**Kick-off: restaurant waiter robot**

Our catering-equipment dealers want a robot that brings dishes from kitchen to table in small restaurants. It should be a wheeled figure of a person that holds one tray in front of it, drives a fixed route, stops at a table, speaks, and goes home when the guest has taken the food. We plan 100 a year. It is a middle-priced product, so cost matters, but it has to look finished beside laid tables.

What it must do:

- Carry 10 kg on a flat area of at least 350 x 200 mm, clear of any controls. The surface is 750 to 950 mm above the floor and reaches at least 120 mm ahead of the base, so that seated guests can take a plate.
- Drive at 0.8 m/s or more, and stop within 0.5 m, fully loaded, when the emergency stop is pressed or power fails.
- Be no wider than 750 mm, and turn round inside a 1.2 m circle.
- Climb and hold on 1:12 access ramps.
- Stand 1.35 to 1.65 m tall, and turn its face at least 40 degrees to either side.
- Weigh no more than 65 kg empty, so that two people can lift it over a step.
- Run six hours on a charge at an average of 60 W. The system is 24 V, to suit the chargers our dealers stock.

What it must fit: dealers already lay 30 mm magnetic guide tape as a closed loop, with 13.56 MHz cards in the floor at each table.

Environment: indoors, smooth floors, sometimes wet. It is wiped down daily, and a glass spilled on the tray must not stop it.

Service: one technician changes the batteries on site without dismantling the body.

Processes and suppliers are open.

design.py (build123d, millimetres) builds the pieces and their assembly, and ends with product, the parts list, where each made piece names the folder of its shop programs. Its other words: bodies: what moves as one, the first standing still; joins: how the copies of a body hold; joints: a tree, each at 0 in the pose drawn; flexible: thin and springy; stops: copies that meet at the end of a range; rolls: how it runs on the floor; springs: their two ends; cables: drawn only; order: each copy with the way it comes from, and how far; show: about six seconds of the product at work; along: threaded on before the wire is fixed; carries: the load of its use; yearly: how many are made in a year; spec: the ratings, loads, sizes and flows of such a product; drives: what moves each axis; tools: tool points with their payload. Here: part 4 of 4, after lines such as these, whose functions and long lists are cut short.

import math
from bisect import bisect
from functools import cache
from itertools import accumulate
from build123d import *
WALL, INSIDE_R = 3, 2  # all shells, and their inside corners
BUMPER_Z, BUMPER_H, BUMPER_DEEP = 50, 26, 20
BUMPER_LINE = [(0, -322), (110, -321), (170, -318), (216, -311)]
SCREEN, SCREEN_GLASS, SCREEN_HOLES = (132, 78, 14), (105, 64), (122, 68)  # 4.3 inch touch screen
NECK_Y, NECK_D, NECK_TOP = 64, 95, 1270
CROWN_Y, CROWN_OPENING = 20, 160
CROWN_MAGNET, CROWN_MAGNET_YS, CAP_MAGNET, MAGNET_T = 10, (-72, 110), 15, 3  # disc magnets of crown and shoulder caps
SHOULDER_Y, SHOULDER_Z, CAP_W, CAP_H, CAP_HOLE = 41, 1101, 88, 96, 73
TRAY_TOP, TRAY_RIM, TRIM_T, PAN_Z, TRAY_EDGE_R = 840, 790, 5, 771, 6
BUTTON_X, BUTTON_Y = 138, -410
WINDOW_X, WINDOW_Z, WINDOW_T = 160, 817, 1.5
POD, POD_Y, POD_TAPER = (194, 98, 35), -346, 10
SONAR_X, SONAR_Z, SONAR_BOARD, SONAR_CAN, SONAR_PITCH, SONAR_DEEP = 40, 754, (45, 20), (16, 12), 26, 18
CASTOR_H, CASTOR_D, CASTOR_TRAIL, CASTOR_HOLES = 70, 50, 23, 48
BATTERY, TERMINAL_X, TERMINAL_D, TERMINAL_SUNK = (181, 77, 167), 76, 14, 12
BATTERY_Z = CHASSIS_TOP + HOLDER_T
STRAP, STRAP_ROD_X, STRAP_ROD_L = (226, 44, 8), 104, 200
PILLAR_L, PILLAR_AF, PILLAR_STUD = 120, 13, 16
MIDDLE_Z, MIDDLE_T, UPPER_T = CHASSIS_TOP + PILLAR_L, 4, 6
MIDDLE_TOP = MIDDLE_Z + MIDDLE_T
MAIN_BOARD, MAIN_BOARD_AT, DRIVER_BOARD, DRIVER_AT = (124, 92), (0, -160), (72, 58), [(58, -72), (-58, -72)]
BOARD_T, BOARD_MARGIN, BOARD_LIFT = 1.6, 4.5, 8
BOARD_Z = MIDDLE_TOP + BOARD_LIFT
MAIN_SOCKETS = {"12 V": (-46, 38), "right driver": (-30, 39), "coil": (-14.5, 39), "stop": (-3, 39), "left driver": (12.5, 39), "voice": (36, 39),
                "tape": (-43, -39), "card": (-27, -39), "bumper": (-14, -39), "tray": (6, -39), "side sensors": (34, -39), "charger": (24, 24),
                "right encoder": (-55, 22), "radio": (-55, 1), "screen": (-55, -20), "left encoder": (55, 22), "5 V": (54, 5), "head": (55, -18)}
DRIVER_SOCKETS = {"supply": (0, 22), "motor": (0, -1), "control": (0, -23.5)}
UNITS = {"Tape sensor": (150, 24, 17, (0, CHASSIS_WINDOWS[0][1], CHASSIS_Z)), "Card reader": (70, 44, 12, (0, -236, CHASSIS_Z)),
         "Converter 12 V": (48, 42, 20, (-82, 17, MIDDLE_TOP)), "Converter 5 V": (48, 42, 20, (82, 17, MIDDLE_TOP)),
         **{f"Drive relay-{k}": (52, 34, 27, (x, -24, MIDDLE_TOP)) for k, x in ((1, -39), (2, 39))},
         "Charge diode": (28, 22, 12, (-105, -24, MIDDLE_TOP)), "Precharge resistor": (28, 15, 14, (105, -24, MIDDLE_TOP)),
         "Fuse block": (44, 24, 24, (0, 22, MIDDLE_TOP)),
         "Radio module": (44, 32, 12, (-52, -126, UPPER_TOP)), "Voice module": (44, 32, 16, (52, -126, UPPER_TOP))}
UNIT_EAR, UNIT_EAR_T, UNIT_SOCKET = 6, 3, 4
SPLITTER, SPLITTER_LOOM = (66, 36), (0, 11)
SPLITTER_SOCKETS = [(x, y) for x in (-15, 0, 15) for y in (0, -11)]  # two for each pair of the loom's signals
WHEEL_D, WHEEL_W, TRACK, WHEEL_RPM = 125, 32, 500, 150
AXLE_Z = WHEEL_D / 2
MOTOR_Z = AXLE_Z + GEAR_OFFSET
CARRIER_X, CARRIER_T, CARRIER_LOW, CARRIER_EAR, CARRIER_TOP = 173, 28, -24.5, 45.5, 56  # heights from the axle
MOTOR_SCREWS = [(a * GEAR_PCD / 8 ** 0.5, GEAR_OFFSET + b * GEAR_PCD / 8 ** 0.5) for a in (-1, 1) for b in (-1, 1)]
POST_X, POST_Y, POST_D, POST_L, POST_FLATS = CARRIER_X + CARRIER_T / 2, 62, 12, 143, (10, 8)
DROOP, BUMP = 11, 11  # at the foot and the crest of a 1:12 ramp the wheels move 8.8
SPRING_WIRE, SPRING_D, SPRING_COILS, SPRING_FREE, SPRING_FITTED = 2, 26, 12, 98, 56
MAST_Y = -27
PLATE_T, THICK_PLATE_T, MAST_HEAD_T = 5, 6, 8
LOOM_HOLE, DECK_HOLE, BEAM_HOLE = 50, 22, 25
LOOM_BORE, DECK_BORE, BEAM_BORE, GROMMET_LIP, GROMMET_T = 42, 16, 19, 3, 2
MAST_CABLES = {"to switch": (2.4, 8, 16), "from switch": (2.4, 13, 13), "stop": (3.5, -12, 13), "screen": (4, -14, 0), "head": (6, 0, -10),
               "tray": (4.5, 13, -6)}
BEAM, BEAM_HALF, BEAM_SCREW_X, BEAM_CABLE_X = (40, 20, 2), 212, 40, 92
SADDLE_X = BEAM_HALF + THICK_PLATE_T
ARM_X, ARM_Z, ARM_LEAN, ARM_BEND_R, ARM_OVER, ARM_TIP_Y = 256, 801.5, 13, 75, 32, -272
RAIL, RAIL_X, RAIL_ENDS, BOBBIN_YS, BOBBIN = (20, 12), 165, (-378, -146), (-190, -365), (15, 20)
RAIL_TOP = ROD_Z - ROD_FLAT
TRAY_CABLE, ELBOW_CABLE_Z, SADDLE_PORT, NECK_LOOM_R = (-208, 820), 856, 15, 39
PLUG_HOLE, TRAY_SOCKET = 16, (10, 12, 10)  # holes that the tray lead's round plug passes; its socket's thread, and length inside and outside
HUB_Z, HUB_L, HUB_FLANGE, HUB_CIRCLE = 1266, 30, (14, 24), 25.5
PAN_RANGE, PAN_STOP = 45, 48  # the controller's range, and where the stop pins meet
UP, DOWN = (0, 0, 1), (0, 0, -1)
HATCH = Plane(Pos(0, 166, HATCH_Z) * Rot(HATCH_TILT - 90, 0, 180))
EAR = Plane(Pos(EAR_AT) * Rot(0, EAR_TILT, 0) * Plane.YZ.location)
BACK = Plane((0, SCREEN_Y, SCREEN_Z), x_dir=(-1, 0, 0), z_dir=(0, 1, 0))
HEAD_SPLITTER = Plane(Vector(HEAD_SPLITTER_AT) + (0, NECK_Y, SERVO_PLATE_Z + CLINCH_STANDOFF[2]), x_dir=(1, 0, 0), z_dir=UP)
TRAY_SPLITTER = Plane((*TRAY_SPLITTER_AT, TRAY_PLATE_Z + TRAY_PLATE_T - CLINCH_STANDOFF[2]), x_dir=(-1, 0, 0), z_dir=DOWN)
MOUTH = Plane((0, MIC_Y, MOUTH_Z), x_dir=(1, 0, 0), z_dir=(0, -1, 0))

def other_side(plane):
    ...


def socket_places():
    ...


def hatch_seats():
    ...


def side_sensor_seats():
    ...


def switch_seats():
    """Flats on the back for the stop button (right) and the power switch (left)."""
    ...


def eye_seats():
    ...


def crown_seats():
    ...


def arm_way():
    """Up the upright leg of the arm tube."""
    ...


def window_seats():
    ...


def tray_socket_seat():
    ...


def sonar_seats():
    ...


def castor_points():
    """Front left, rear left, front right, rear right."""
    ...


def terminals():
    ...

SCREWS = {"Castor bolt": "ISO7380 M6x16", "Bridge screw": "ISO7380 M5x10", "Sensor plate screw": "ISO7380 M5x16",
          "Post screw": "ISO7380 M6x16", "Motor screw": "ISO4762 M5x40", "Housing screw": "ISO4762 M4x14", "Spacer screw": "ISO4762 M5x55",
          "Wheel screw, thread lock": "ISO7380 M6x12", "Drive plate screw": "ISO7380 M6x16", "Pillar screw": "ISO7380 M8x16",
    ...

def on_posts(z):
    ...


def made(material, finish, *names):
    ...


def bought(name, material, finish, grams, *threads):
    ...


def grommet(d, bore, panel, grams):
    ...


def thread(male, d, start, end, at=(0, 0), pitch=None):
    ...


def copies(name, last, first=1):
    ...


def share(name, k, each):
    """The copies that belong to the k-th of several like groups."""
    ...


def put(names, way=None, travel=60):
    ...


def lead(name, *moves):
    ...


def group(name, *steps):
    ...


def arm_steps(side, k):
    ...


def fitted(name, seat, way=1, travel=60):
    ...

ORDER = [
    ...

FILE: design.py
    *[group(f"ear {k}", put(f"Ear bezel-{k}"), fitted(f"Ear disc-{k}", seat), fitted(f"Speaker-{k}", seat, -1))
      for k, seat in enumerate((EAR, other_side(EAR)), 1)],
    group("mouth", put("Mouth insert-1"), put("Microphone-1", (0, 1, 0))),
    group("head", put("Head shell-1"), *[fitted(f"Crown magnet-{k}", seat) for k, seat in enumerate(crown_seats(), 1)],
          lead("@mouth", (0, 30, 0), (0, 0, 260)), lead("Head cradle-1", (0, 0, 80), (0, CROWN_Y - NECK_Y, 0), (0, 0, 200)),
          *[fitted(f"@eye {k}", seat) for k, seat in enumerate(eye_seats(), 1)],
          *[fitted(f"@ear {k}", seat) for k, seat in enumerate((EAR, other_side(EAR)), 1)]),
    group("servo plate", put("Servo plate-1"), put(copies("Splitter standoff", 4), DOWN), put("Splitter-1", UP),
          put(copies("Board screw", 16, 13), UP)),
    put("@head", UP, 120), put(copies("Servo standoff", 4), UP, 200), put("@servo plate", UP, 200),
    put(copies("Servo plate screw", 4), UP, 200), put(["Neck servo case-1", "Neck servo output-1"], UP, 200),
    put(copies("Servo screw", 4), UP, 200),
    group("crown", put("Crown-1"), *[lead(f"Crown magnet-{k}", seat.z_dir * -5, (0, 0, -40)) for k, seat in enumerate(crown_seats(), 3)]),
    put("@crown", UP),
    group("tray plate", put("Tray plate-1"), put([*copies("Tray bobbin", 4), *copies("Pan standoff", 4)], DOWN),
          put(copies("Tray plate screw", 8) + copies("Splitter standoff", 8, 5), UP), put("Splitter-2", DOWN),
          put(copies("Board screw", 20, 17), DOWN)),
    group("pan", put("Sensor pod-1"), *[lead(f"Ultrasonic sensor-{k}", seat.z_dir * -15, (0, 0, 60)) for k, seat in enumerate(sonar_seats(), 1)],
          put("Tray pan-1", UP), put(copies("Pod screw", 4), UP), put("Tray trim-1", UP)),
    group("tray", put("Tray-1"), *[lead(f"Infrared ranger-{k}", seat.z_dir * -15, (0, 0, -60)) for k, seat in enumerate(window_seats(), 1)],
          fitted("Tray socket-1", tray_socket_seat()), lead("Tray socket nut-1", tray_socket_seat().z_dir * -15, (0, 0, -60)),
          put("@tray plate", DOWN), put(copies("Return button", 2), UP), put(copies("Panel nut", 5, 4), DOWN),
          put(copies("Tray rod", 2), (1, 0, 0), 520), put(copies("Tray rail", 2), DOWN),
          put(copies("Rail screw", 4) + copies("Bobbin screw", 4), DOWN), put("@pan", DOWN), put(copies("Pan screw", 4), DOWN),
          *[fitted(f"Tray window-{k}", seat) for k, seat in enumerate(window_seats(), 1)], put("Nose plate-1", (0, -1, 0)),
          put([f"{name} tray strip-{k}" for name in ("Outer", "Second", "Third", "Inner") for k in (1, 2)], UP)),
    *arm_steps("Left", 1), lead("@tray", (-55, 0, 0), (0, -300, 0)), put(copies("Rod screw", 2), DOWN, 80),
    *arm_steps("Right", 2), put(copies("Rod screw", 4, 3), DOWN, 80),
    # The batteries go in last, through the hatchway, as they do when they are changed
    group("front battery", put("Battery-1"), put("Tape pad-7", (0, 1, 0))), lead("@front battery", (0, 70, 0), (0, 0, 400)),
    put("Battery-2", UP, 400), group("strap", put("Battery strap-1"), put(copies("Tape pad", 11, 8), DOWN)),
    lead("@strap", (0, 0, 40), (0, 200, 0)), put(copies("Strap washer", 2), UP, 180), put(copies("Strap nut", 2), UP, 180),
    *[lead(boot, (0, 0, 50), (0, 200, 0)) for boot in copies("Terminal boot", 4)],
    group("hatch", put("Service hatch-1"), fitted("Vent baffle-1", HATCH, -1)),
    fitted("@hatch", HATCH), *[fitted(f"Hatch screw-{k}", seat) for k, seat in enumerate(hatch_seats(), 1)],
]

BONDED = {"Skirt-1": ["Base shell-1", "Bumper-1"],
          "Base shell-1": ["Knee cover-1", *copies("Side sensor", 4)], "Service hatch-1": ["Vent baffle-1"],
          **{f"{side} shin cover-1": [*share("Short cover stud", k, 2), f"Long cover stud-{k}", *share("Cover post", k, 2)]
             for k, side in ((1, "Left"), (2, "Right"))},
          **{f"Wheel carrier-{k}": share("Guide bush", k, 4) for k in (1, 2)},  # with retaining compound
          "Leg column-1": ["Front panel-1", "Left thigh oval-1", "Right thigh oval-1", "Waist band-1", *copies("Hip pin", 2)],
          "Waist band-1": ["Nut plate-1"],
          "Left upper arm-1": ["Left forearm-1"], "Right upper arm-1": ["Right forearm-1"],
          "Tray-1": ["Tray plate-1", "Nose plate-1", *copies("Tray window", 2), *copies("Infrared ranger", 2),
                     *[f"{name} tray strip-{k}" for name in ("Outer", "Second", "Third", "Inner") for k in (1, 2)]],
          "Tray pan-1": ["Tray trim-1"], "Sensor pod-1": copies("Ultrasonic sensor", 2),
          "Head shell-1": ["Head cradle-1", "Left eye bezel-1", "Right eye bezel-1", "Mouth insert-1", *copies("Ear bezel", 2),
                           *copies("Crown magnet", 2)],
          "Crown-1": copies("Crown magnet", 4, 3), "Left shoulder cap-1": ["Cap magnet-1"], "Right shoulder cap-1": ["Cap magnet-2"],
          "Left eye bezel-1": ["Eye lens-1", "Eye lamp-1"], "Right eye bezel-1": ["Eye lens-2", "Eye lamp-2"],
          "Ear bezel-1": ["Ear disc-1", "Speaker-1"], "Ear bezel-2": ["Ear disc-2", "Speaker-2"], "Mouth insert-1": ["Microphone-1"],
          "Battery tray-1": copies("Tape pad", 6), "Battery-1": ["Tape pad-7"], "Battery strap-1": copies("Tape pad", 11, 8)}
JOINS = [
    *[[part, host, "glue"] for host, parts in BONDED.items() for part in parts],
    *[[upright, plate, "weld"] for upright in copies("Mast upright", 4) for plate in ("Mast foot-1", "Knee plate-1", "Mast head-1")],  # MIG
    *[[part, "Shoulder beam-1", "weld"] for part in copies("Shoulder flange", 2) + copies("Beam sleeve", 2)],
    *[[sleeve, f"Arm tube-{k}", "weld"] for k in (1, 2) for sleeve in share("Arm sleeve", k, 4)],
    *[[f"Rivet nut-{k}", f"Castor bridge-{2 * k}", "crimp"] for k in (1, 2)],
    *[[nut, "Base shell-1", "crimp"] for nut in copies("Rivet nut", 6, 3)],
    *[[pin, f"Shoulder flange-{k}", "press"] for k in (1, 2) for pin in share("Shoulder dowel", k, 2)],
    *[[race, f"Bearing housing-{k}", "press"] for k in (1, 2) for race in share("Axle bearing outer ring", k, 2)],
    *[[part, "Neck hub-1", "press"] for part in copies("Neck bearing outer ring", 2) + copies("Stop pin", 3, 2)],
    ["Stop pin-1", "Neck post-1", "press"],
    *[[post, plate, "press"] for k, plate in ((1, "Servo plate-1"), (2, "Tray plate-1")) for post in share("Splitter standoff", k, 4)],
    # The inserts are knurled, and set with heat
    *[[insert, "Torso-1", "press"] for insert in copies("Bezel insert", 4) + copies("Collar insert", 2)],
    *[[f"Cover insert-{k}", f"Cover post-{k}", "press"] for k in (1, 2, 3, 4)],
    *[[boot, f"Battery-{k}", "press"] for k in (1, 2) for boot in share("Terminal boot", k, 2)],
    ["Socket cap-1", "Charging socket-1", "press"],
    ["Cable bush-1", "Shoulder flange-1", "press"],
    *[[f"Crown magnet-{k + 2}", f"Crown magnet-{k}", "magnet"] for k in (1, 2)],
    *[[f"Cap magnet-{k}", f"Arm tube-{k}", "magnet"] for k in (1, 2)],
]

HANDS = {1: "left", 2: "right"}
CORNERS = {1: "front left", 2: "rear left", 3: "front right", 4: "rear right"}
BODIES = {
    "frame": ["Chassis plate-1"],
    **{f"{hand} carrier": [f"Wheel carrier-{k}", f"Gear motor-{k}", f"Bearing housing-{k}", *share("Guide bush", k, 4), *share("Motor screw", k, 4),
                           *share("Housing screw", k, 4), *share("Axle bearing outer ring", k, 2)] for k, hand in HANDS.items()},
    **{f"{hand} wheel": [*[f"{name}-{k}" for name in ("Wheel axle", "Gear motor shaft", "Axle spacer", "Wheel key", "Drive wheel", "Drive tyre",
                                                      "Wheel washer", "Wheel screw, thread lock")],
                         *share("Axle bearing inner ring", k, 2)] for k, hand in HANDS.items()},
    **{f"{corner} fork": [f"Castor fork-{k}"] for k, corner in CORNERS.items()},
    **{f"{corner} castor wheel": [f"Castor wheel-{k}"] for k, corner in CORNERS.items()},
    "stop button": ["Emergency stop head-1"],
    "head": ["Neck hub-1", "Head shell-1", "Crown-1", "Servo plate-1", "Neck servo case-1", "Microphone-1", "Splitter-1", *BONDED["Head shell-1"],
             *BONDED["Crown-1"], *copies("Stop pin", 3, 2), *copies("Board screw", 16, 13),
             *[c for name in ("Servo standoff", "Servo plate screw", "Servo screw", "Splitter standoff") for c in copies(name, 4)],
             *[c for name in ("Neck bearing outer ring", "Eye lens", "Eye lamp", "Ear disc", "Speaker") for c in copies(name, 2)]],
}
JOINTS = [
    # A drive wheel sinks below the castors only into a dip of the floor, or when the robot is lifted
    *[{"name": f"{hand} suspension", "type": "slide", "on": "frame", "moves": f"{hand} carrier", "at": [(3 - 2 * k) * POST_X, 0, AXLE_Z],
       "axis": UP, "range": [-DROOP, BUMP]} for k, hand in HANDS.items()],
    *[{"name": f"{hand} wheel", "type": "hinge", "on": f"{hand} carrier", "moves": f"{hand} wheel", "at": [(3 - 2 * k) * TRACK / 2, 0, AXLE_Z],
       "axis": [1, 0, 0]} for k, hand in HANDS.items()],
    *[{"name": f"{corner} swivel", "type": "hinge", "on": "frame", "moves": f"{corner} fork", "at": [x, y, CASTOR_H], "axis": UP}
      for corner, (x, y) in zip(CORNERS.values(), castor_points())],
    *[{"name": f"{corner} castor wheel", "type": "hinge", "on": f"{corner} fork", "moves": f"{corner} castor wheel",
       "at": [x, y + CASTOR_TRAIL, CASTOR_D / 2], "axis": [1, 0, 0]} for corner, (x, y) in zip(CORNERS.values(), castor_points())],
    {"name": "head pan", "type": "hinge", "on": "frame", "moves": "head", "at": [0, NECK_Y, HUB_Z], "axis": UP, "range": [-PAN_RANGE, PAN_RANGE]},
    {"name": "stop button", "type": "slide", "on": "frame", "moves": "stop button", "at": list(switch_seats()[0].origin),
     "axis": list(-switch_seats()[0].z_dir), "range": [0, 5], "holds_by": ["Emergency stop body-1", "Emergency stop head-1"]},
]


# ---------------------------------------------------------------- cables
def cable(d, colour, *corners, on="frame", ends_on=None, carried=1):
    """A cable in straight runs with rounded corners; its last points may ride on another body."""
    corners = [Vector(c) for c in corners]
    legs = [b - a for a, b in zip(corners, corners[1:])]
    room = [leg.length / (1 if k in (0, len(legs) - 1) else 2) - 1 for k, leg in enumerate(legs)]
    ways = [leg.normalized() for leg in legs]
    points = [(corners[0], ways[0])]
    for k, corner in enumerate(corners[1:-1]):
        back = min(room[k], room[k + 1], 9 * d)
        points += [(corner - ways[k] * back, ways[k]), (corner + ways[k + 1] * back, ways[k + 1])]
    points.append((corners[-1], ways[-1]))
    bodies = [on] * (len(points) - carried) + [ends_on or on] * carried
    return {"d": d, "finish": f"{colour} plastic", "through": [[name, list(at), list(way)] for name, (at, way) in zip(bodies, points)]}


def plug(name, pin=0):
    """The mouth of a socket of the main board, or of a bought unit."""
    if name in UNITS:
        return Vector(UNITS[name][3]) + (pin, 0, UNITS[name][2] + UNIT_SOCKET)
    return Vector(*MAIN_BOARD_AT, BOARD_Z + BOARD_T) + MAIN_SOCKETS[name] + (pin, 0)


def driver_plug(k, name, pin=0):
    return Vector(*DRIVER_AT[k - 1], BOARD_Z + BOARD_T) + DRIVER_SOCKETS[name] + (pin, 0)


def rise(point, z):
    return [point, (point.X, point.Y, z)]


def fall(point, z):
    return rise(point, z)[::-1]


def arch(start, end, z):
    return rise(start, z) + fall(end, z)


def up_mast(name, low, high):
    _, x, y = MAST_CABLES[name]
    return [(x, MAST_Y + y, low), (x, MAST_Y + y, high)]


def into(seat, depth, x=0, run=30):
    """The last run into the back of a part that sits in a wall."""
    return [seat.from_local_coords((x, 0, -depth - run)), seat.from_local_coords((x, 0, -depth))]


def to_motor(s, down, place, radius, y):
    """From a deck's grommet, in a slack bow, into the side of a gear motor at that place along it."""
    x = s * (CARRIER_X + place)
    return [(s * down[0], down[1], 110), (s * 100, y, MOTOR_Z), (x, y, MOTOR_Z), (x, -radius, MOTOR_Z)]


def round_batteries(x, z, socket, depth, pin):
    """Down beside the batteries, which stay free to lift out, and into a socket of the skirt."""
    run = into(socket, depth, pin, 36)
    return [(x, 226, z), (run[0].X, 226, z), *run]


POLES = [Vector(x, y, BATTERY_Z + BATTERY[2] - 2) for x, y in terminals()]
BREAKER, CHARGER = [place.offset(WINDOW_T) for place in socket_places()]
HEAD_PINS, TRAY_PINS = [[plane.from_local_coords((*at, BOARD_T)) for at in (SPLITTER_LOOM, *SPLITTER_SOCKETS)]
                        for plane in (HEAD_SPLITTER, TRAY_SPLITTER)]
SADDLE_WAY = arm_way().cross(Vector(1, 0, 0))
CABLES = [
    # 24 V
    cable(4, "black", *arch(POLES[1], POLES[3], 224)),
    cable(4, "red", *rise(POLES[2], 226), (126, POLES[2].Y, 226), *round_batteries(126, 140, BREAKER, 34, -4)),
    cable(4, "red", *rise(plug("Fuse block", 6), 216), (136, 120, 216), *round_batteries(136, 150, BREAKER, 34, 4)),
    cable(4, "black", *arch(POLES[0], plug("Fuse block", 15), 226)),
    cable(4.5, "grey", *rise(plug("Charge diode", -6), 204), (-146, 120, 204), *round_batteries(-146, 140, CHARGER, 22, 3)),
    cable(4.5, "grey", *arch(plug("Charge diode", 6), plug("Fuse block", -7), 212)),
    cable(3.5, "red", *arch(plug("Fuse block"), plug("Drive relay-1"), 206)),
    cable(3.5, "red", *arch(plug("Drive relay-1", 16), plug("Drive relay-2", -16), 202)),
    cable(3, "red", *arch(plug("Drive relay-2", 17), plug("Precharge resistor"), 200)),
    *[cable(3, colour, *arch(plug(unit, s * pin), driver_plug(k, "supply", pole), 212 + 3 * s * pole))
      for k, s in ((1, 1), (2, -1)) for colour, unit, pin, pole in (("red", "Drive relay-2", 3, -2.5), ("black", "Fuse block", 11, 2.5))],
    *[cable(5, "black", *rise(driver_plug(k, "motor"), 200), (s * 107, -66, 200), (s * 107, -66, 110), (s * 60, -66, MOTOR_Z), (s * 60, -33, MOTOR_Z),
            ends_on=f"{HANDS[k]} carrier", carried=2) for k, s in ((1, 1), (2, -1))],
    cable(2.4, "blue", *arch(plug("Drive relay-2", -10), plug("Fuse block", 3), 210)),  # from the relays' second poles to the brakes' fuse
    *[cable(3, "blue", *rise(plug("Fuse block", s * 8.5), 220), (s * 115, -62, 220), *to_motor(s, (115, -62), -137, 28, -76),
            ends_on=f"{HANDS[k]} carrier", carried=2) for k, s in ((1, 1), (2, -1))],
    cable(2.4, "red", *rise(plug("Fuse block", -3), 240), *up_mast("to switch", 240, 980), (14, 70, 1030), *into(switch_seats()[1], 30, -3)),
    cable(2.4, "orange", *rise(plug("Converter 5 V", 2), 246), *up_mast("from switch", 246, 974), (20, 70, 1024), *into(switch_seats()[1], 30, 3)),
    cable(2.4, "orange", *arch(plug("Converter 5 V", -2), plug("Converter 12 V"), 232)),
    *[cable(2.4, "black", *arch(plug("Fuse block", s * 18), plug(name, -s * 5), 198)) for s, name in ((1, "Converter 5 V"), (-1, "Converter 12 V"))],
    cable(2.4, "green", *arch(plug("Fuse block", -14.5), Vector(-30, 37, MIDDLE_TOP), 194)),  # minus bus to the frame
    # 5 V, 12 V and the stop loop
    cable(4.5, "orange", *arch(plug("Converter 5 V", 10), plug("5 V"), 238)),
    cable(3.5, "yellow", *arch(plug("Converter 12 V", -5), plug("12 V"), 224)),
    *[cable(3, "blue", *arch(plug("coil", 2 * s), plug(f"Drive relay-{k}", 10 * s), 228)) for k, s in ((1, -1), (2, 1))],
    cable(3, "yellow", *rise(plug("charger"), 235), (-80, 60, 235), (-130, 120, 216), *round_batteries(-130, 150, CHARGER, 22, -3)),
    cable(3.5, "yellow", *rise(plug("stop"), 250), *up_mast("stop", 250, 974), (-20, 70, 1024), *into(switch_seats()[0], 47, 5)),
    cable(3.5, "yellow", *rise(plug("bumper"), 204), (0, -272, 204), (0, -272, BUMPER_Z), (0, BUMPER_LINE[0][1], BUMPER_Z)),
    # signals in the base
    *[cable(4, "grey", *arch(plug(f"{hand} driver"), driver_plug(k, "control"), 196)) for k, hand in HANDS.items()],
    *[cable(3.5, "grey", *rise(plug(f"{HANDS[k]} encoder"), 208), (s * 116, -69, 208), *to_motor(s, (116, -69), -157, 20, -84),
            ends_on=f"{HANDS[k]} carrier", carried=2) for k, s in ((1, 1), (2, -1))],
    cable(4, "grey", *rise(plug("tape"), 186), (-43, -232, 186), (-43, -232, 96), *fall(plug("Tape sensor"), 96)),
    cable(3.5, "grey", *arch(plug("card"), plug("Card reader", -12), 196)),
    *[cable(2.5, "grey", *rise(plug("side sensors", pin), z), (math.copysign(150, seat.origin.X), y, z), *into(seat, 14))
      for seat, (pin, y, z) in zip(side_sensor_seats(), ((2, -170, 222), (5, -200, 200), (-2, -170, 226), (-5, -232, 216)))],
    *[cable(d, "grey", *rise(plug(name), 230), (x, -172, 262), (x, -172, 324), *fall(plug(unit), 324))
      for d, name, x, unit in ((3.5, "radio", -52, "Radio module"), (5, "voice", 52, "Voice module"))],
    # up the mast to screen, head and tray
    cable(4, "grey", *rise(plug("screen"), 214), (-30, -150, 240), *up_mast("screen", 256, 1000), (0, 110, 1060), *into(BACK, SCREEN[2])),
    cable(6, "black", *rise(plug("head"), 222), (22, -160, 240), *up_mast("head", 244, 1134), (0, 41, 1140), (0, 41, 1200), (36, 44, 1214),
          (36, 90, 1226), (0, NECK_Y + NECK_LOOM_R, 1246), (0, NECK_Y + NECK_LOOM_R, 1372), *fall(HEAD_PINS[0], 1372), ends_on="head", carried=5),
    cable(4.5, "black", *rise(plug("tray"), 259), *up_mast("tray", 249, 1128), (56, 10, 1138), (76, SHOULDER_Y, 1126), (98, SHOULDER_Y, SHOULDER_Z),
          (SADDLE_X + SADDLE_PORT, SHOULDER_Y, SHOULDER_Z), Vector(SADDLE_X + SADDLE_PORT, SHOULDER_Y, SHOULDER_Z) + SADDLE_WAY * 40,
          (250, 80, 1040), (ARM_X, 42, ELBOW_CABLE_Z), (ARM_X, 6, ELBOW_CABLE_Z), (279, -12, 848), (270, -90, 846),
          *into(tray_socket_seat().reverse(), TRAY_SOCKET[2], run=52)),
    # in the head
    cable(2.5, "orange", *rise(HEAD_PINS[1], 1340), (HEAD_PINS[1].X, NECK_Y - 10, 1340), on="head"),
    *[cable(2.5, "grey", *rise(HEAD_PINS[k], z), *into(seat, depth), on="head")
      for k, z, seat, depth in zip((3, 4, 2, 2), (1350, 1356, 1372, 1364), [EAR, other_side(EAR), *eye_seats()], (19.5, 19.5, 19, 19))],
    cable(2, "grey", *rise(HEAD_PINS[6], 1340), (7, -20, 1340), *into(MOUTH, 4.5), on="head"),
    # in the tray
    cable(4.5, "black", *rise(TRAY_PINS[0], 794), (60, -230, 794), (120, TRAY_CABLE[0], RAIL_TOP + 14),
          *into(tray_socket_seat(), TRAY_SOCKET[1], run=10)),
    *[cable(2.5, "grey", *arch(pin, Vector(x, BUTTON_Y, TRAY_TOP - 28), 788)) for pin, x in zip(TRAY_PINS[1:], (BUTTON_X, -BUTTON_X))],
    *[cable(2.5, "grey", *rise(pin, 800), (math.copysign(112, seat.origin.X), -426, 800),
            *into(seat, WALL + 10, math.copysign(14, -seat.origin.X), 10)) for pin, seat in zip(TRAY_PINS[3:], window_seats())],
    *[cable(2.5, "grey", *rise(pin, 794), (x, POD_Y, 794), (x, POD_Y, SONAR_Z), *into(seat, SONAR_DEEP, run=20))
      for pin, x, seat in zip(TRAY_PINS[5:], (3, -3), sonar_seats())],
]

WHITE, RED, BLACK = "#f4f3f0 paint", "#b8301f paint", "#1c1b1a paint"
MOTOR = ("DC gear motor 24 V 40 W, 80 mm spur gearhead 20:1, 150 rpm, 2 N m, with Hall encoder, suppression capacitors, "
         "and spring-applied brake 3 N m at the output")
WHEEL = "drive wheel 125 x 32, keyed bore 15, polyurethane tread on aluminium, 80 kg"
CASTOR = "swivel castor, top plate 60 x 60, 50 x 20 rubber, 40 kg"
STOP = "emergency stop mushroom button for a 22 mm hole in a 3 mm panel, 2 NC, 24 V 3 A"
SERVO = "digital servo 5 V 2 A, standard case, metal gears 275:1, 1.6 N m, with straight horn"
BARREL = thread(True, 19, 0, -14, pitch=1)

product = {
    "name": "Restaurant waiter service robot",
    "yearly": 100,
    "pieces": {
        **made("PA6", WHITE, "Skirt", "Leg column", "Torso", "Head shell", "Left upper arm", "Right upper arm", "Left forearm", "Right forearm"),
        **made("PA6", RED, "Base shell"), **made("PA6", BLACK, "Waist band"),
        **made("ABS", "#f4f3f0 plastic", "Left shin cover", "Right shin cover", "Service hatch", "Tray", "Tray pan"),
        **made("ABS", "black plastic", "Socket plate", "Battery strap"),
        **made("PA12", WHITE, "Knee cover", "Nose plate"), **made("PA12", RED, "Front panel"),
        **made("PA12", "#7f919b paint", "Left thigh oval", "Right thigh oval"),
        **made("PA12", "#66676a paint", "Left eye bezel", "Right eye bezel"), **made("PA12", "#938c92 paint", "Ear bezel"),
        **made("PA12", BLACK, "Crown", "Collar", "Neck", "Left shoulder cap", "Right shoulder cap", "Sensor pod", "Mouth insert", "Vent baffle"),
        **made("PA12", WHITE, "Screen bezel"), **made("PA12", "white plastic", "Head cradle", "Short cover stud", "Long cover stud", "Cover post"),
        # The windows' black acrylic passes infrared, and the lenses are smoked
        **made("acrylic", "#151515 plastic", "Tray window", "Eye lens"), **made("acrylic", "#3fa4c4 plastic", "Ear disc"),
        **made("rubber EPDM", "black rubber", "Outer tray strip", "Second tray strip", "Third tray strip", "Inner tray strip", "Tray trim",
               "Stop ring"),
        **made("acetal (POM)", "black plastic", "Sensor plate"),
        **made("mild steel S235", "dark grey paint", "Chassis plate", "Mast foot", "Mast upright", "Knee plate", "Mast head", "Shoulder beam",
               "Shoulder flange", "Arm tube"),
        **made("mild steel S235", "zinc steel", "Skirt stay", "Nut plate", "Neck plate"),
        **made("aluminium 5052-H32", "aluminium", "Castor bridge", "Battery tray"),
        **made("aluminium 6061-T6", "aluminium", "Middle deck", "Upper deck", "Tray plate", "Servo plate", "Wheel carrier", "Bearing housing",
               "Spring cap", "Arm saddle", "Tray rod", "Tray rail", "Neck post", "Neck hub", "Neck spacer", "Drive plate"),
        # The posts' stock is ground and hard at its skin only, so that their ends can be tapped
        **made("steel C45", "blackened steel", "Wheel axle", "Axle spacer"), **made("hardened shaft steel", "bright steel", "Suspension post"),
        **made("spring steel", "spring steel", "Suspension spring"), **made("FR4", "green", "Main board", "Motor driver board", "Splitter"),
        "Deck pillar": {"folder": "deck_pillar", "material": "free-cutting steel 11SMnPb30", "finish": "zinc steel",
                        "threads": [thread(True, 8, PILLAR_L + 2.5, PILLAR_L + PILLAR_STUD), thread(False, 8, 0, 16)]},
        **{name: {"bought": size} for name, size in SCREWS.items()},
        "Castor nut": {"bought": "ISO7040 M6"}, "Pillar nut": {"bought": "ISO7040 M8"}, "Stop pin": {"bought": "ISO2338 6x35"},
        "Neck washer": {"bought": "ISO7089 M6"}, "Bezel insert": {"bought": "INSERT M3x4"}, "Collar insert": {"bought": "INSERT M3x4"},
        "Strap rod": {"bought": f"ROD M6x{STRAP_ROD_L}"}, "Rod nut": {"bought": "ISO4032 M6"}, "Strap washer": {"bought": "ISO7089 M6"},
        "Strap nut": {"bought": "ISO7040 M6"}, "Cover insert": {"bought": "INSERT M5x8"}, "Splitter standoff": {"bought": "STANDOFF M3x8"},
        "Shoulder dowel": {"bought": "ISO2338 6x16"}, "Hip pin": {"bought": "ISO2338 4x12"}, "Shoulder ring": {"bought": "ORING 53x2.5"},
        "Crown magnet": {"bought": f"MAGNET {CROWN_MAGNET}x{MAGNET_T}"}, "Cap magnet": {"bought": f"MAGNET {CAP_MAGNET}x{MAGNET_T}"},
        **{f"{name} bearing {race} ring": {"bought": size} for name, size in (("Axle", "BEARING 6202"), ("Neck", "BEARING 6804"))
           for race in ("inner", "outer")},
        "Gear motor": bought(MOTOR, "aluminium", "dark grey paint", 1830, *[thread(False, 5, 0, -14, p) for p in MOTOR_SCREWS]),
        "Gear motor shaft": bought(MOTOR, "steel", "bright steel", 31),
        "Drive wheel": bought(WHEEL, "aluminium", "aluminium", 210), "Drive tyre": bought(WHEEL, "rubber", "dark grey rubber", 140),
        "Castor plate": bought(CASTOR, "zinc steel", "zinc steel", 86), "Castor fork": bought(CASTOR, "zinc steel", "zinc steel", 93),
        "Castor wheel": bought(CASTOR, "rubber", "grey", 33),
        "Guide bush": bought("linear ball bush 12 x 21 x 30, standard, 410 N", "bearing steel", "ground steel", 32),
        "Skirt nut": bought("serrated flange nut M5, class 8, zinc plated, DIN 6923", "steel, class 8", "zinc steel", 2.1, thread(False, 5, 0, 5)),
        "Stay spacer": bought("aluminium spacer sleeve 15 x 5.3 x 45", "aluminium", "aluminium", 18.8),
        "Cover screw": bought("knurled thumb screw M5 x 10, with collar, head 20 x 11.5", "stainless steel 303", "stainless steel", 15.4,
                              thread(True, 5, 0, -10)),
        "Wheel key": bought("parallel key DIN6885 A 5 x 5 x 20, steel C45", "steel C45", "bright steel", 3.71),
        "Wheel washer": bought("thick shaft end washer M6, 25 x 3, zinc steel", "mild steel", "zinc steel", 10.8),
        "Stay washer": bought("rubber washer M5, 12 x 1.5", "rubber EPDM", "black rubber", 0.2),
        "Beam sleeve": bought("spacer sleeve 13 x 8.4 x 18, bare steel", "mild steel", "dark grey paint", 10.9),
        "Arm sleeve": bought("spacer sleeve 12 x 6.4 x 25, bare steel", "mild steel", "dark grey paint", 15.9),
        "Deck grommet": bought("push-in rubber cable sleeve for a 22 mm hole, bore 16, 4 mm panel", "rubber EPDM", "black rubber", 2.3),
        "Beam grommet": grommet(BEAM_HOLE, BEAM_BORE, BEAM[2], 2.99),
        "Lower mast grommet": grommet(LOOM_HOLE, LOOM_BORE, UPPER_T, 10), "Upper mast grommet": grommet(LOOM_HOLE, LOOM_BORE, MAST_HEAD_T, 11),
        "Loom grip": bought("split multi-cable grommet with strain relief for a 50 mm hole, 5 mm panel", "rubber EPDM", "black rubber", 21),
        "Cable bush": bought("flanged plastic bush 12 x 14 x 15, as a cable grommet", "PA6", "black plastic", 1.12),
        "Neck circlip": {**bought("shaft circlip DIN 471 20 x 1.2, groove 19 x 1.3", "spring steel", "blackened spring steel", 1.3),
                         "flexible": True},
        "Rivet nut": bought("blind rivet nut M5, flat head, sheet 3-5.5, steel", "zinc steel", "zinc steel", 2.21, thread(False, 5, -9, -14.5)),
        "Board standoff": bought("male-female hexagon standoff M3 x 8 + 6, 5.5 across flats, brass", "brass", "brass", 1.78,
                                 thread(True, 3, 0, -6), thread(False, 3, 8, 2)),
        "Servo standoff": bought("male-female hexagon standoff M4 x 20 + 8, 7 across flats, brass", "brass", "brass", 7,
                                 thread(True, 4, 0, -8), thread(False, 4, 20, 10)),
        "Neck standoff": bought("male-female hexagon standoff M6 x 60 + 10, 10 across flats, brass", "brass", "brass", 44,
                                thread(True, 6, 0, -10), thread(False, 6, 60, 48)),
        "Pan standoff": bought("hexagon standoff M4 x 60, female-female, 7 across flats, brass", "brass", "brass", 20,
                               thread(False, 4, 0, 10), thread(False, 4, 60, 50)),
        "Tray bobbin": bought("anti-vibration bobbin 15 x 20, 70 Shore A, two tapped M4 steel inserts, 180 N", "rubber NR", "black rubber", 8,
                              thread(False, 4, 0, 6.5), thread(False, 4, BOBBIN[1], BOBBIN[1] - 6.5)),
        "Tape pad": bought("self-adhesive foam tape pad 60 x 12 x 3", "foam", "grey", 0.4),
        "Terminal boot": bought("insulating rubber boot for a 14 mm battery terminal", "rubber EPDM", "black rubber", 1.7),
        "Socket cap": bought("push-on rubber cap for a 20 mm socket", "rubber EPDM", "black rubber", 1.5),
        "Battery": bought("sealed lead-acid battery 12 V 22 Ah, 181 x 77 x 167", "ABS", "#2b2d30 plastic", 6300),
        "Tape sensor": bought("magnetic guide tape sensor 12 V 0.6 W, analogue output", "ABS", "#27476e plastic", 110),
        "Card reader": bought("RFID card reader 13.56 MHz, 5 V 0.4 W, Wiegand output", "ABS", "black plastic", 45),
        "Converter 12 V": bought("DC-DC converter 24 V to 12 V, 3 A", "aluminium", "aluminium", 80),
        "Converter 5 V": bought("DC-DC converter 24 V to 5 V, 5 A", "aluminium", "aluminium", 80),
        "Drive relay": bought("two-pole power relay, coil 5 V 1.7 W, contacts 20 A at 28 V, flanged case", "PBT", "black plastic", 86),
        "Precharge resistor": bought("wirewound resistor 47 ohm in an aluminium case, size 25", "aluminium", "aluminium", 16),
        "Charge diode": bought("potted blocking diode module, 60 V 10 A", "aluminium", "black plastic", 18),
        "Fuse block": bought("blade fuse block with minus bus, 32 V, fuses 20 A, 5 A, 5 A and 2 A", "PA6", "#8a1f1a plastic", 40),
        "Radio module": bought("Wi-Fi serial radio module 5 V 1 W with antenna, cased", "ABS", "grey plastic", 22),
        "Voice module": bought("voice player module with amplifier and microphone input, 5 V 2 W, cased", "ABS", "grey plastic", 30),
        "Bumper": bought("self-adhesive rubber safety edge 26 x 20 x 435 with NC contact, 30 V 1 A", "rubber EPDM", "black rubber", 150),
        "Circuit breaker": bought("push-button thermal circuit breaker 25 A 32 V, 19 mm", "PA6", "black plastic", 25, BARREL),
        "Charging socket": bought("keyed 3-pole charging socket with sunk female contacts, 30 V 7 A, 19 mm", "zinc", "nickel", 18, BARREL),
        "Tray socket": bought("round 8-pole snap-in panel socket M8 with lead, 30 V 1.5 A", "brass", "nickel", 9,
                              thread(True, TRAY_SOCKET[0], 0, -TRAY_SOCKET[1], pitch=0.75)),
        "Tray socket nut": bought("thin panel nut M10 x 0.75", "brass", "nickel", 1.4, thread(False, TRAY_SOCKET[0], 0, 2.5, pitch=0.75)),
        "Power switch": bought("latching power switch 19 mm, 24 V 5 A", "stainless steel 304", "stainless steel", 24, BARREL),
        "Return button": bought("momentary push button 19 mm, black raised cap, 24 V 1 A, IP65", "PA6", "black plastic", 10, BARREL),
        "Panel nut": bought("thin panel nut M19 x 1", "brass", "nickel", 3.5, thread(False, 19, 0, 3, pitch=1)),
        "Emergency stop body": bought(STOP, "pa6", "yellow plastic", 14, thread(True, 22, -13, -0.5, pitch=1.5)),
        "Emergency stop head": bought(STOP, "pa6", "red plastic", 14),
        "Emergency stop nut": bought(STOP, "pa6", "grey plastic", 4, thread(False, 22, 0, 6, pitch=1.5)),
        "Emergency stop contacts": bought(STOP, "pa6", "grey plastic", 28),
        "Touch screen": bought("serial touch screen 4.3 inch, 12 V 2 W", "ABS", "#10161f plastic", 120),
        "Side sensor": bought("infrared proximity sensor 10 mm, 5 V 0.1 W, open collector", "ABS", "#4a2a22 plastic", 3),
        "Infrared ranger": bought("infrared distance sensor 0.1 to 0.8 m, 5 V 0.15 W", "ABS", "black plastic", 5),
        "Ultrasonic sensor": bought("ultrasonic distance sensor with sender and receiver, 0.02 to 3.5 m, 5 V 0.1 W", "FR4", "black plastic", 9),
        "Neck servo case": bought(SERVO, "pa6, glass-filled", "black plastic", 58.8), "Neck servo output": bought(SERVO, "brass", "brass", 4),
        "Eye lamp": bought("LED lamp module 22 mm, 5 V 0.2 W", "PC", "white plastic", 3),
        "Speaker": bought("loudspeaker 40 mm with lead and plug, 8 ohm, 1 W", "zinc steel", "zinc steel", 10.9),
        "Microphone": bought("electret microphone 9.7 mm with lead and plug", "aluminium", "aluminium", 0.6),
    },
    "bodies": BODIES,
    "joins": JOINS,
    "joints": JOINTS,
    "stops": [{"joint": f"{hand} suspension", "at": at, "between": [f"Wheel carrier-{k}", f"{stop}-{2 * k}"]}
              for k, hand in HANDS.items() for at, stop in ((-DROOP, "Stop ring"), (BUMP, "Spring cap"))],
    "springs": [{"copy": f"Suspension spring-{k + 1}", "from": [f"{HANDS[k // 2 + 1]} carrier", list(seat.position)],
                 "to": ["frame", list(seat.position + (0, 0, SPRING_FITTED))]} for k, seat in enumerate(on_posts(AXLE_Z + CARRIER_EAR))],
    "drives": [*[{"joint": f"{hand} wheel", "by": [f"Gear motor-{k}", f"Gear motor shaft-{k}"], "rated": 2, "peak": 5, "speed": 6 * WHEEL_RPM,
                  "brake": True} for k, hand in HANDS.items()],
               {"joint": "head pan", "by": ["Neck servo case-1", "Neck servo output-1"], "rated": 0.6, "peak": 1.6, "speed": 60}],
    "rolls": {"along": [0, -1, 0], "wheels": [*[[f"{hand} wheel", f"Drive tyre-{k}"] for k, hand in HANDS.items()],
                                              *[[f"{corner} castor wheel", f"Castor wheel-{k}"] for k, corner in CORNERS.items()]]},
    "tools": [{"on": "Tray-1", "at": [0, -300, TRAY_TOP], "payload_kg": 10}],
    "carries": [{"on": ["Tray-1"], "newtons": 100}],
    # Rails
    #   24 V, 25 A: two batteries in series, circuit breaker, fuse block with the minus bus
    #   Minus bus: bonded to the frame at the middle deck
    #   Charging, 5 A fuse: socket, blocking diode, fuse block; the socket's contacts are dead without a charger
    #   24 V drives, 20 A fuse: first poles of both drive relays in series, then both motor driver boards (1.5 mm2 each)
    #     Relay 1 closes first, and charges the drivers with 0.5 A through the resistor across relay 2; relay 2 follows after 0.4 s.
    #     The drivers' voltage before and between these steps shows a welded contact, and the controller then doesn't start.
    #   24 V brakes, 2 A fuse: second poles of both relays in series, then both brakes (0.17 A each)
    #   24 V control, 5 A fuse: power switch, then both converters
    #   12 V, 3 A: converter, main board, then tape sensor and touch screen
    #   5 V, 5 A: converter, main board, then controller, relay coils, sensors, radio, voice module, servo and lamps
    # Loads and inputs
    #   Wheel motors, 2.4 A rated and 6 A peak: each on its driver board, 2 x 1 mm2 through the middle deck; the bridges make the ordinary stops
    #   Wheel encoders, tape sensor, card reader, four side sensors, radio, voice module, touch screen: each on its socket of the main board
    #   Stop button and bumper: each relay's coil is fed through the bumper and through an NC contact of its own in the button,
    #     so either cuts both drives and sets both brakes while the logic stays on; the power switch drops both relays too
    #   Charger: its plug ties the socket's third contact to minus, which holds both relays off at the main board
    #   Neck servo (2 A peak), eye lamps, speakers, microphone: 8-core loom up the mast, with a slack turn in the neck, to the head's splitter
    #   Return buttons, infrared rangers, ultrasonic sensors: on the tray's splitter, which is wired to the socket in the tray's wall.
    #     The 8-core lead is drawn through mast, beam and left arm with its round plug (10 across) on, and is plugged in as the tray goes on
    "cables": CABLES,
    "order": ORDER,
    "show": [{"move": {"roll": 500}, "seconds": 2}, {"move": {"head pan": PAN_RANGE}, "seconds": 1.2}, {"light": True, "seconds": 0.4},
             {"move": {"head pan": -PAN_RANGE}, "seconds": 2.4}, {"move": {"head pan": 0, "roll": 1000}, "seconds": 2}],
    "spec": {"grams": 50000, "volts": 24, "watts": 60, "run_hours": 6, "size": [None, None, 1500]},
}
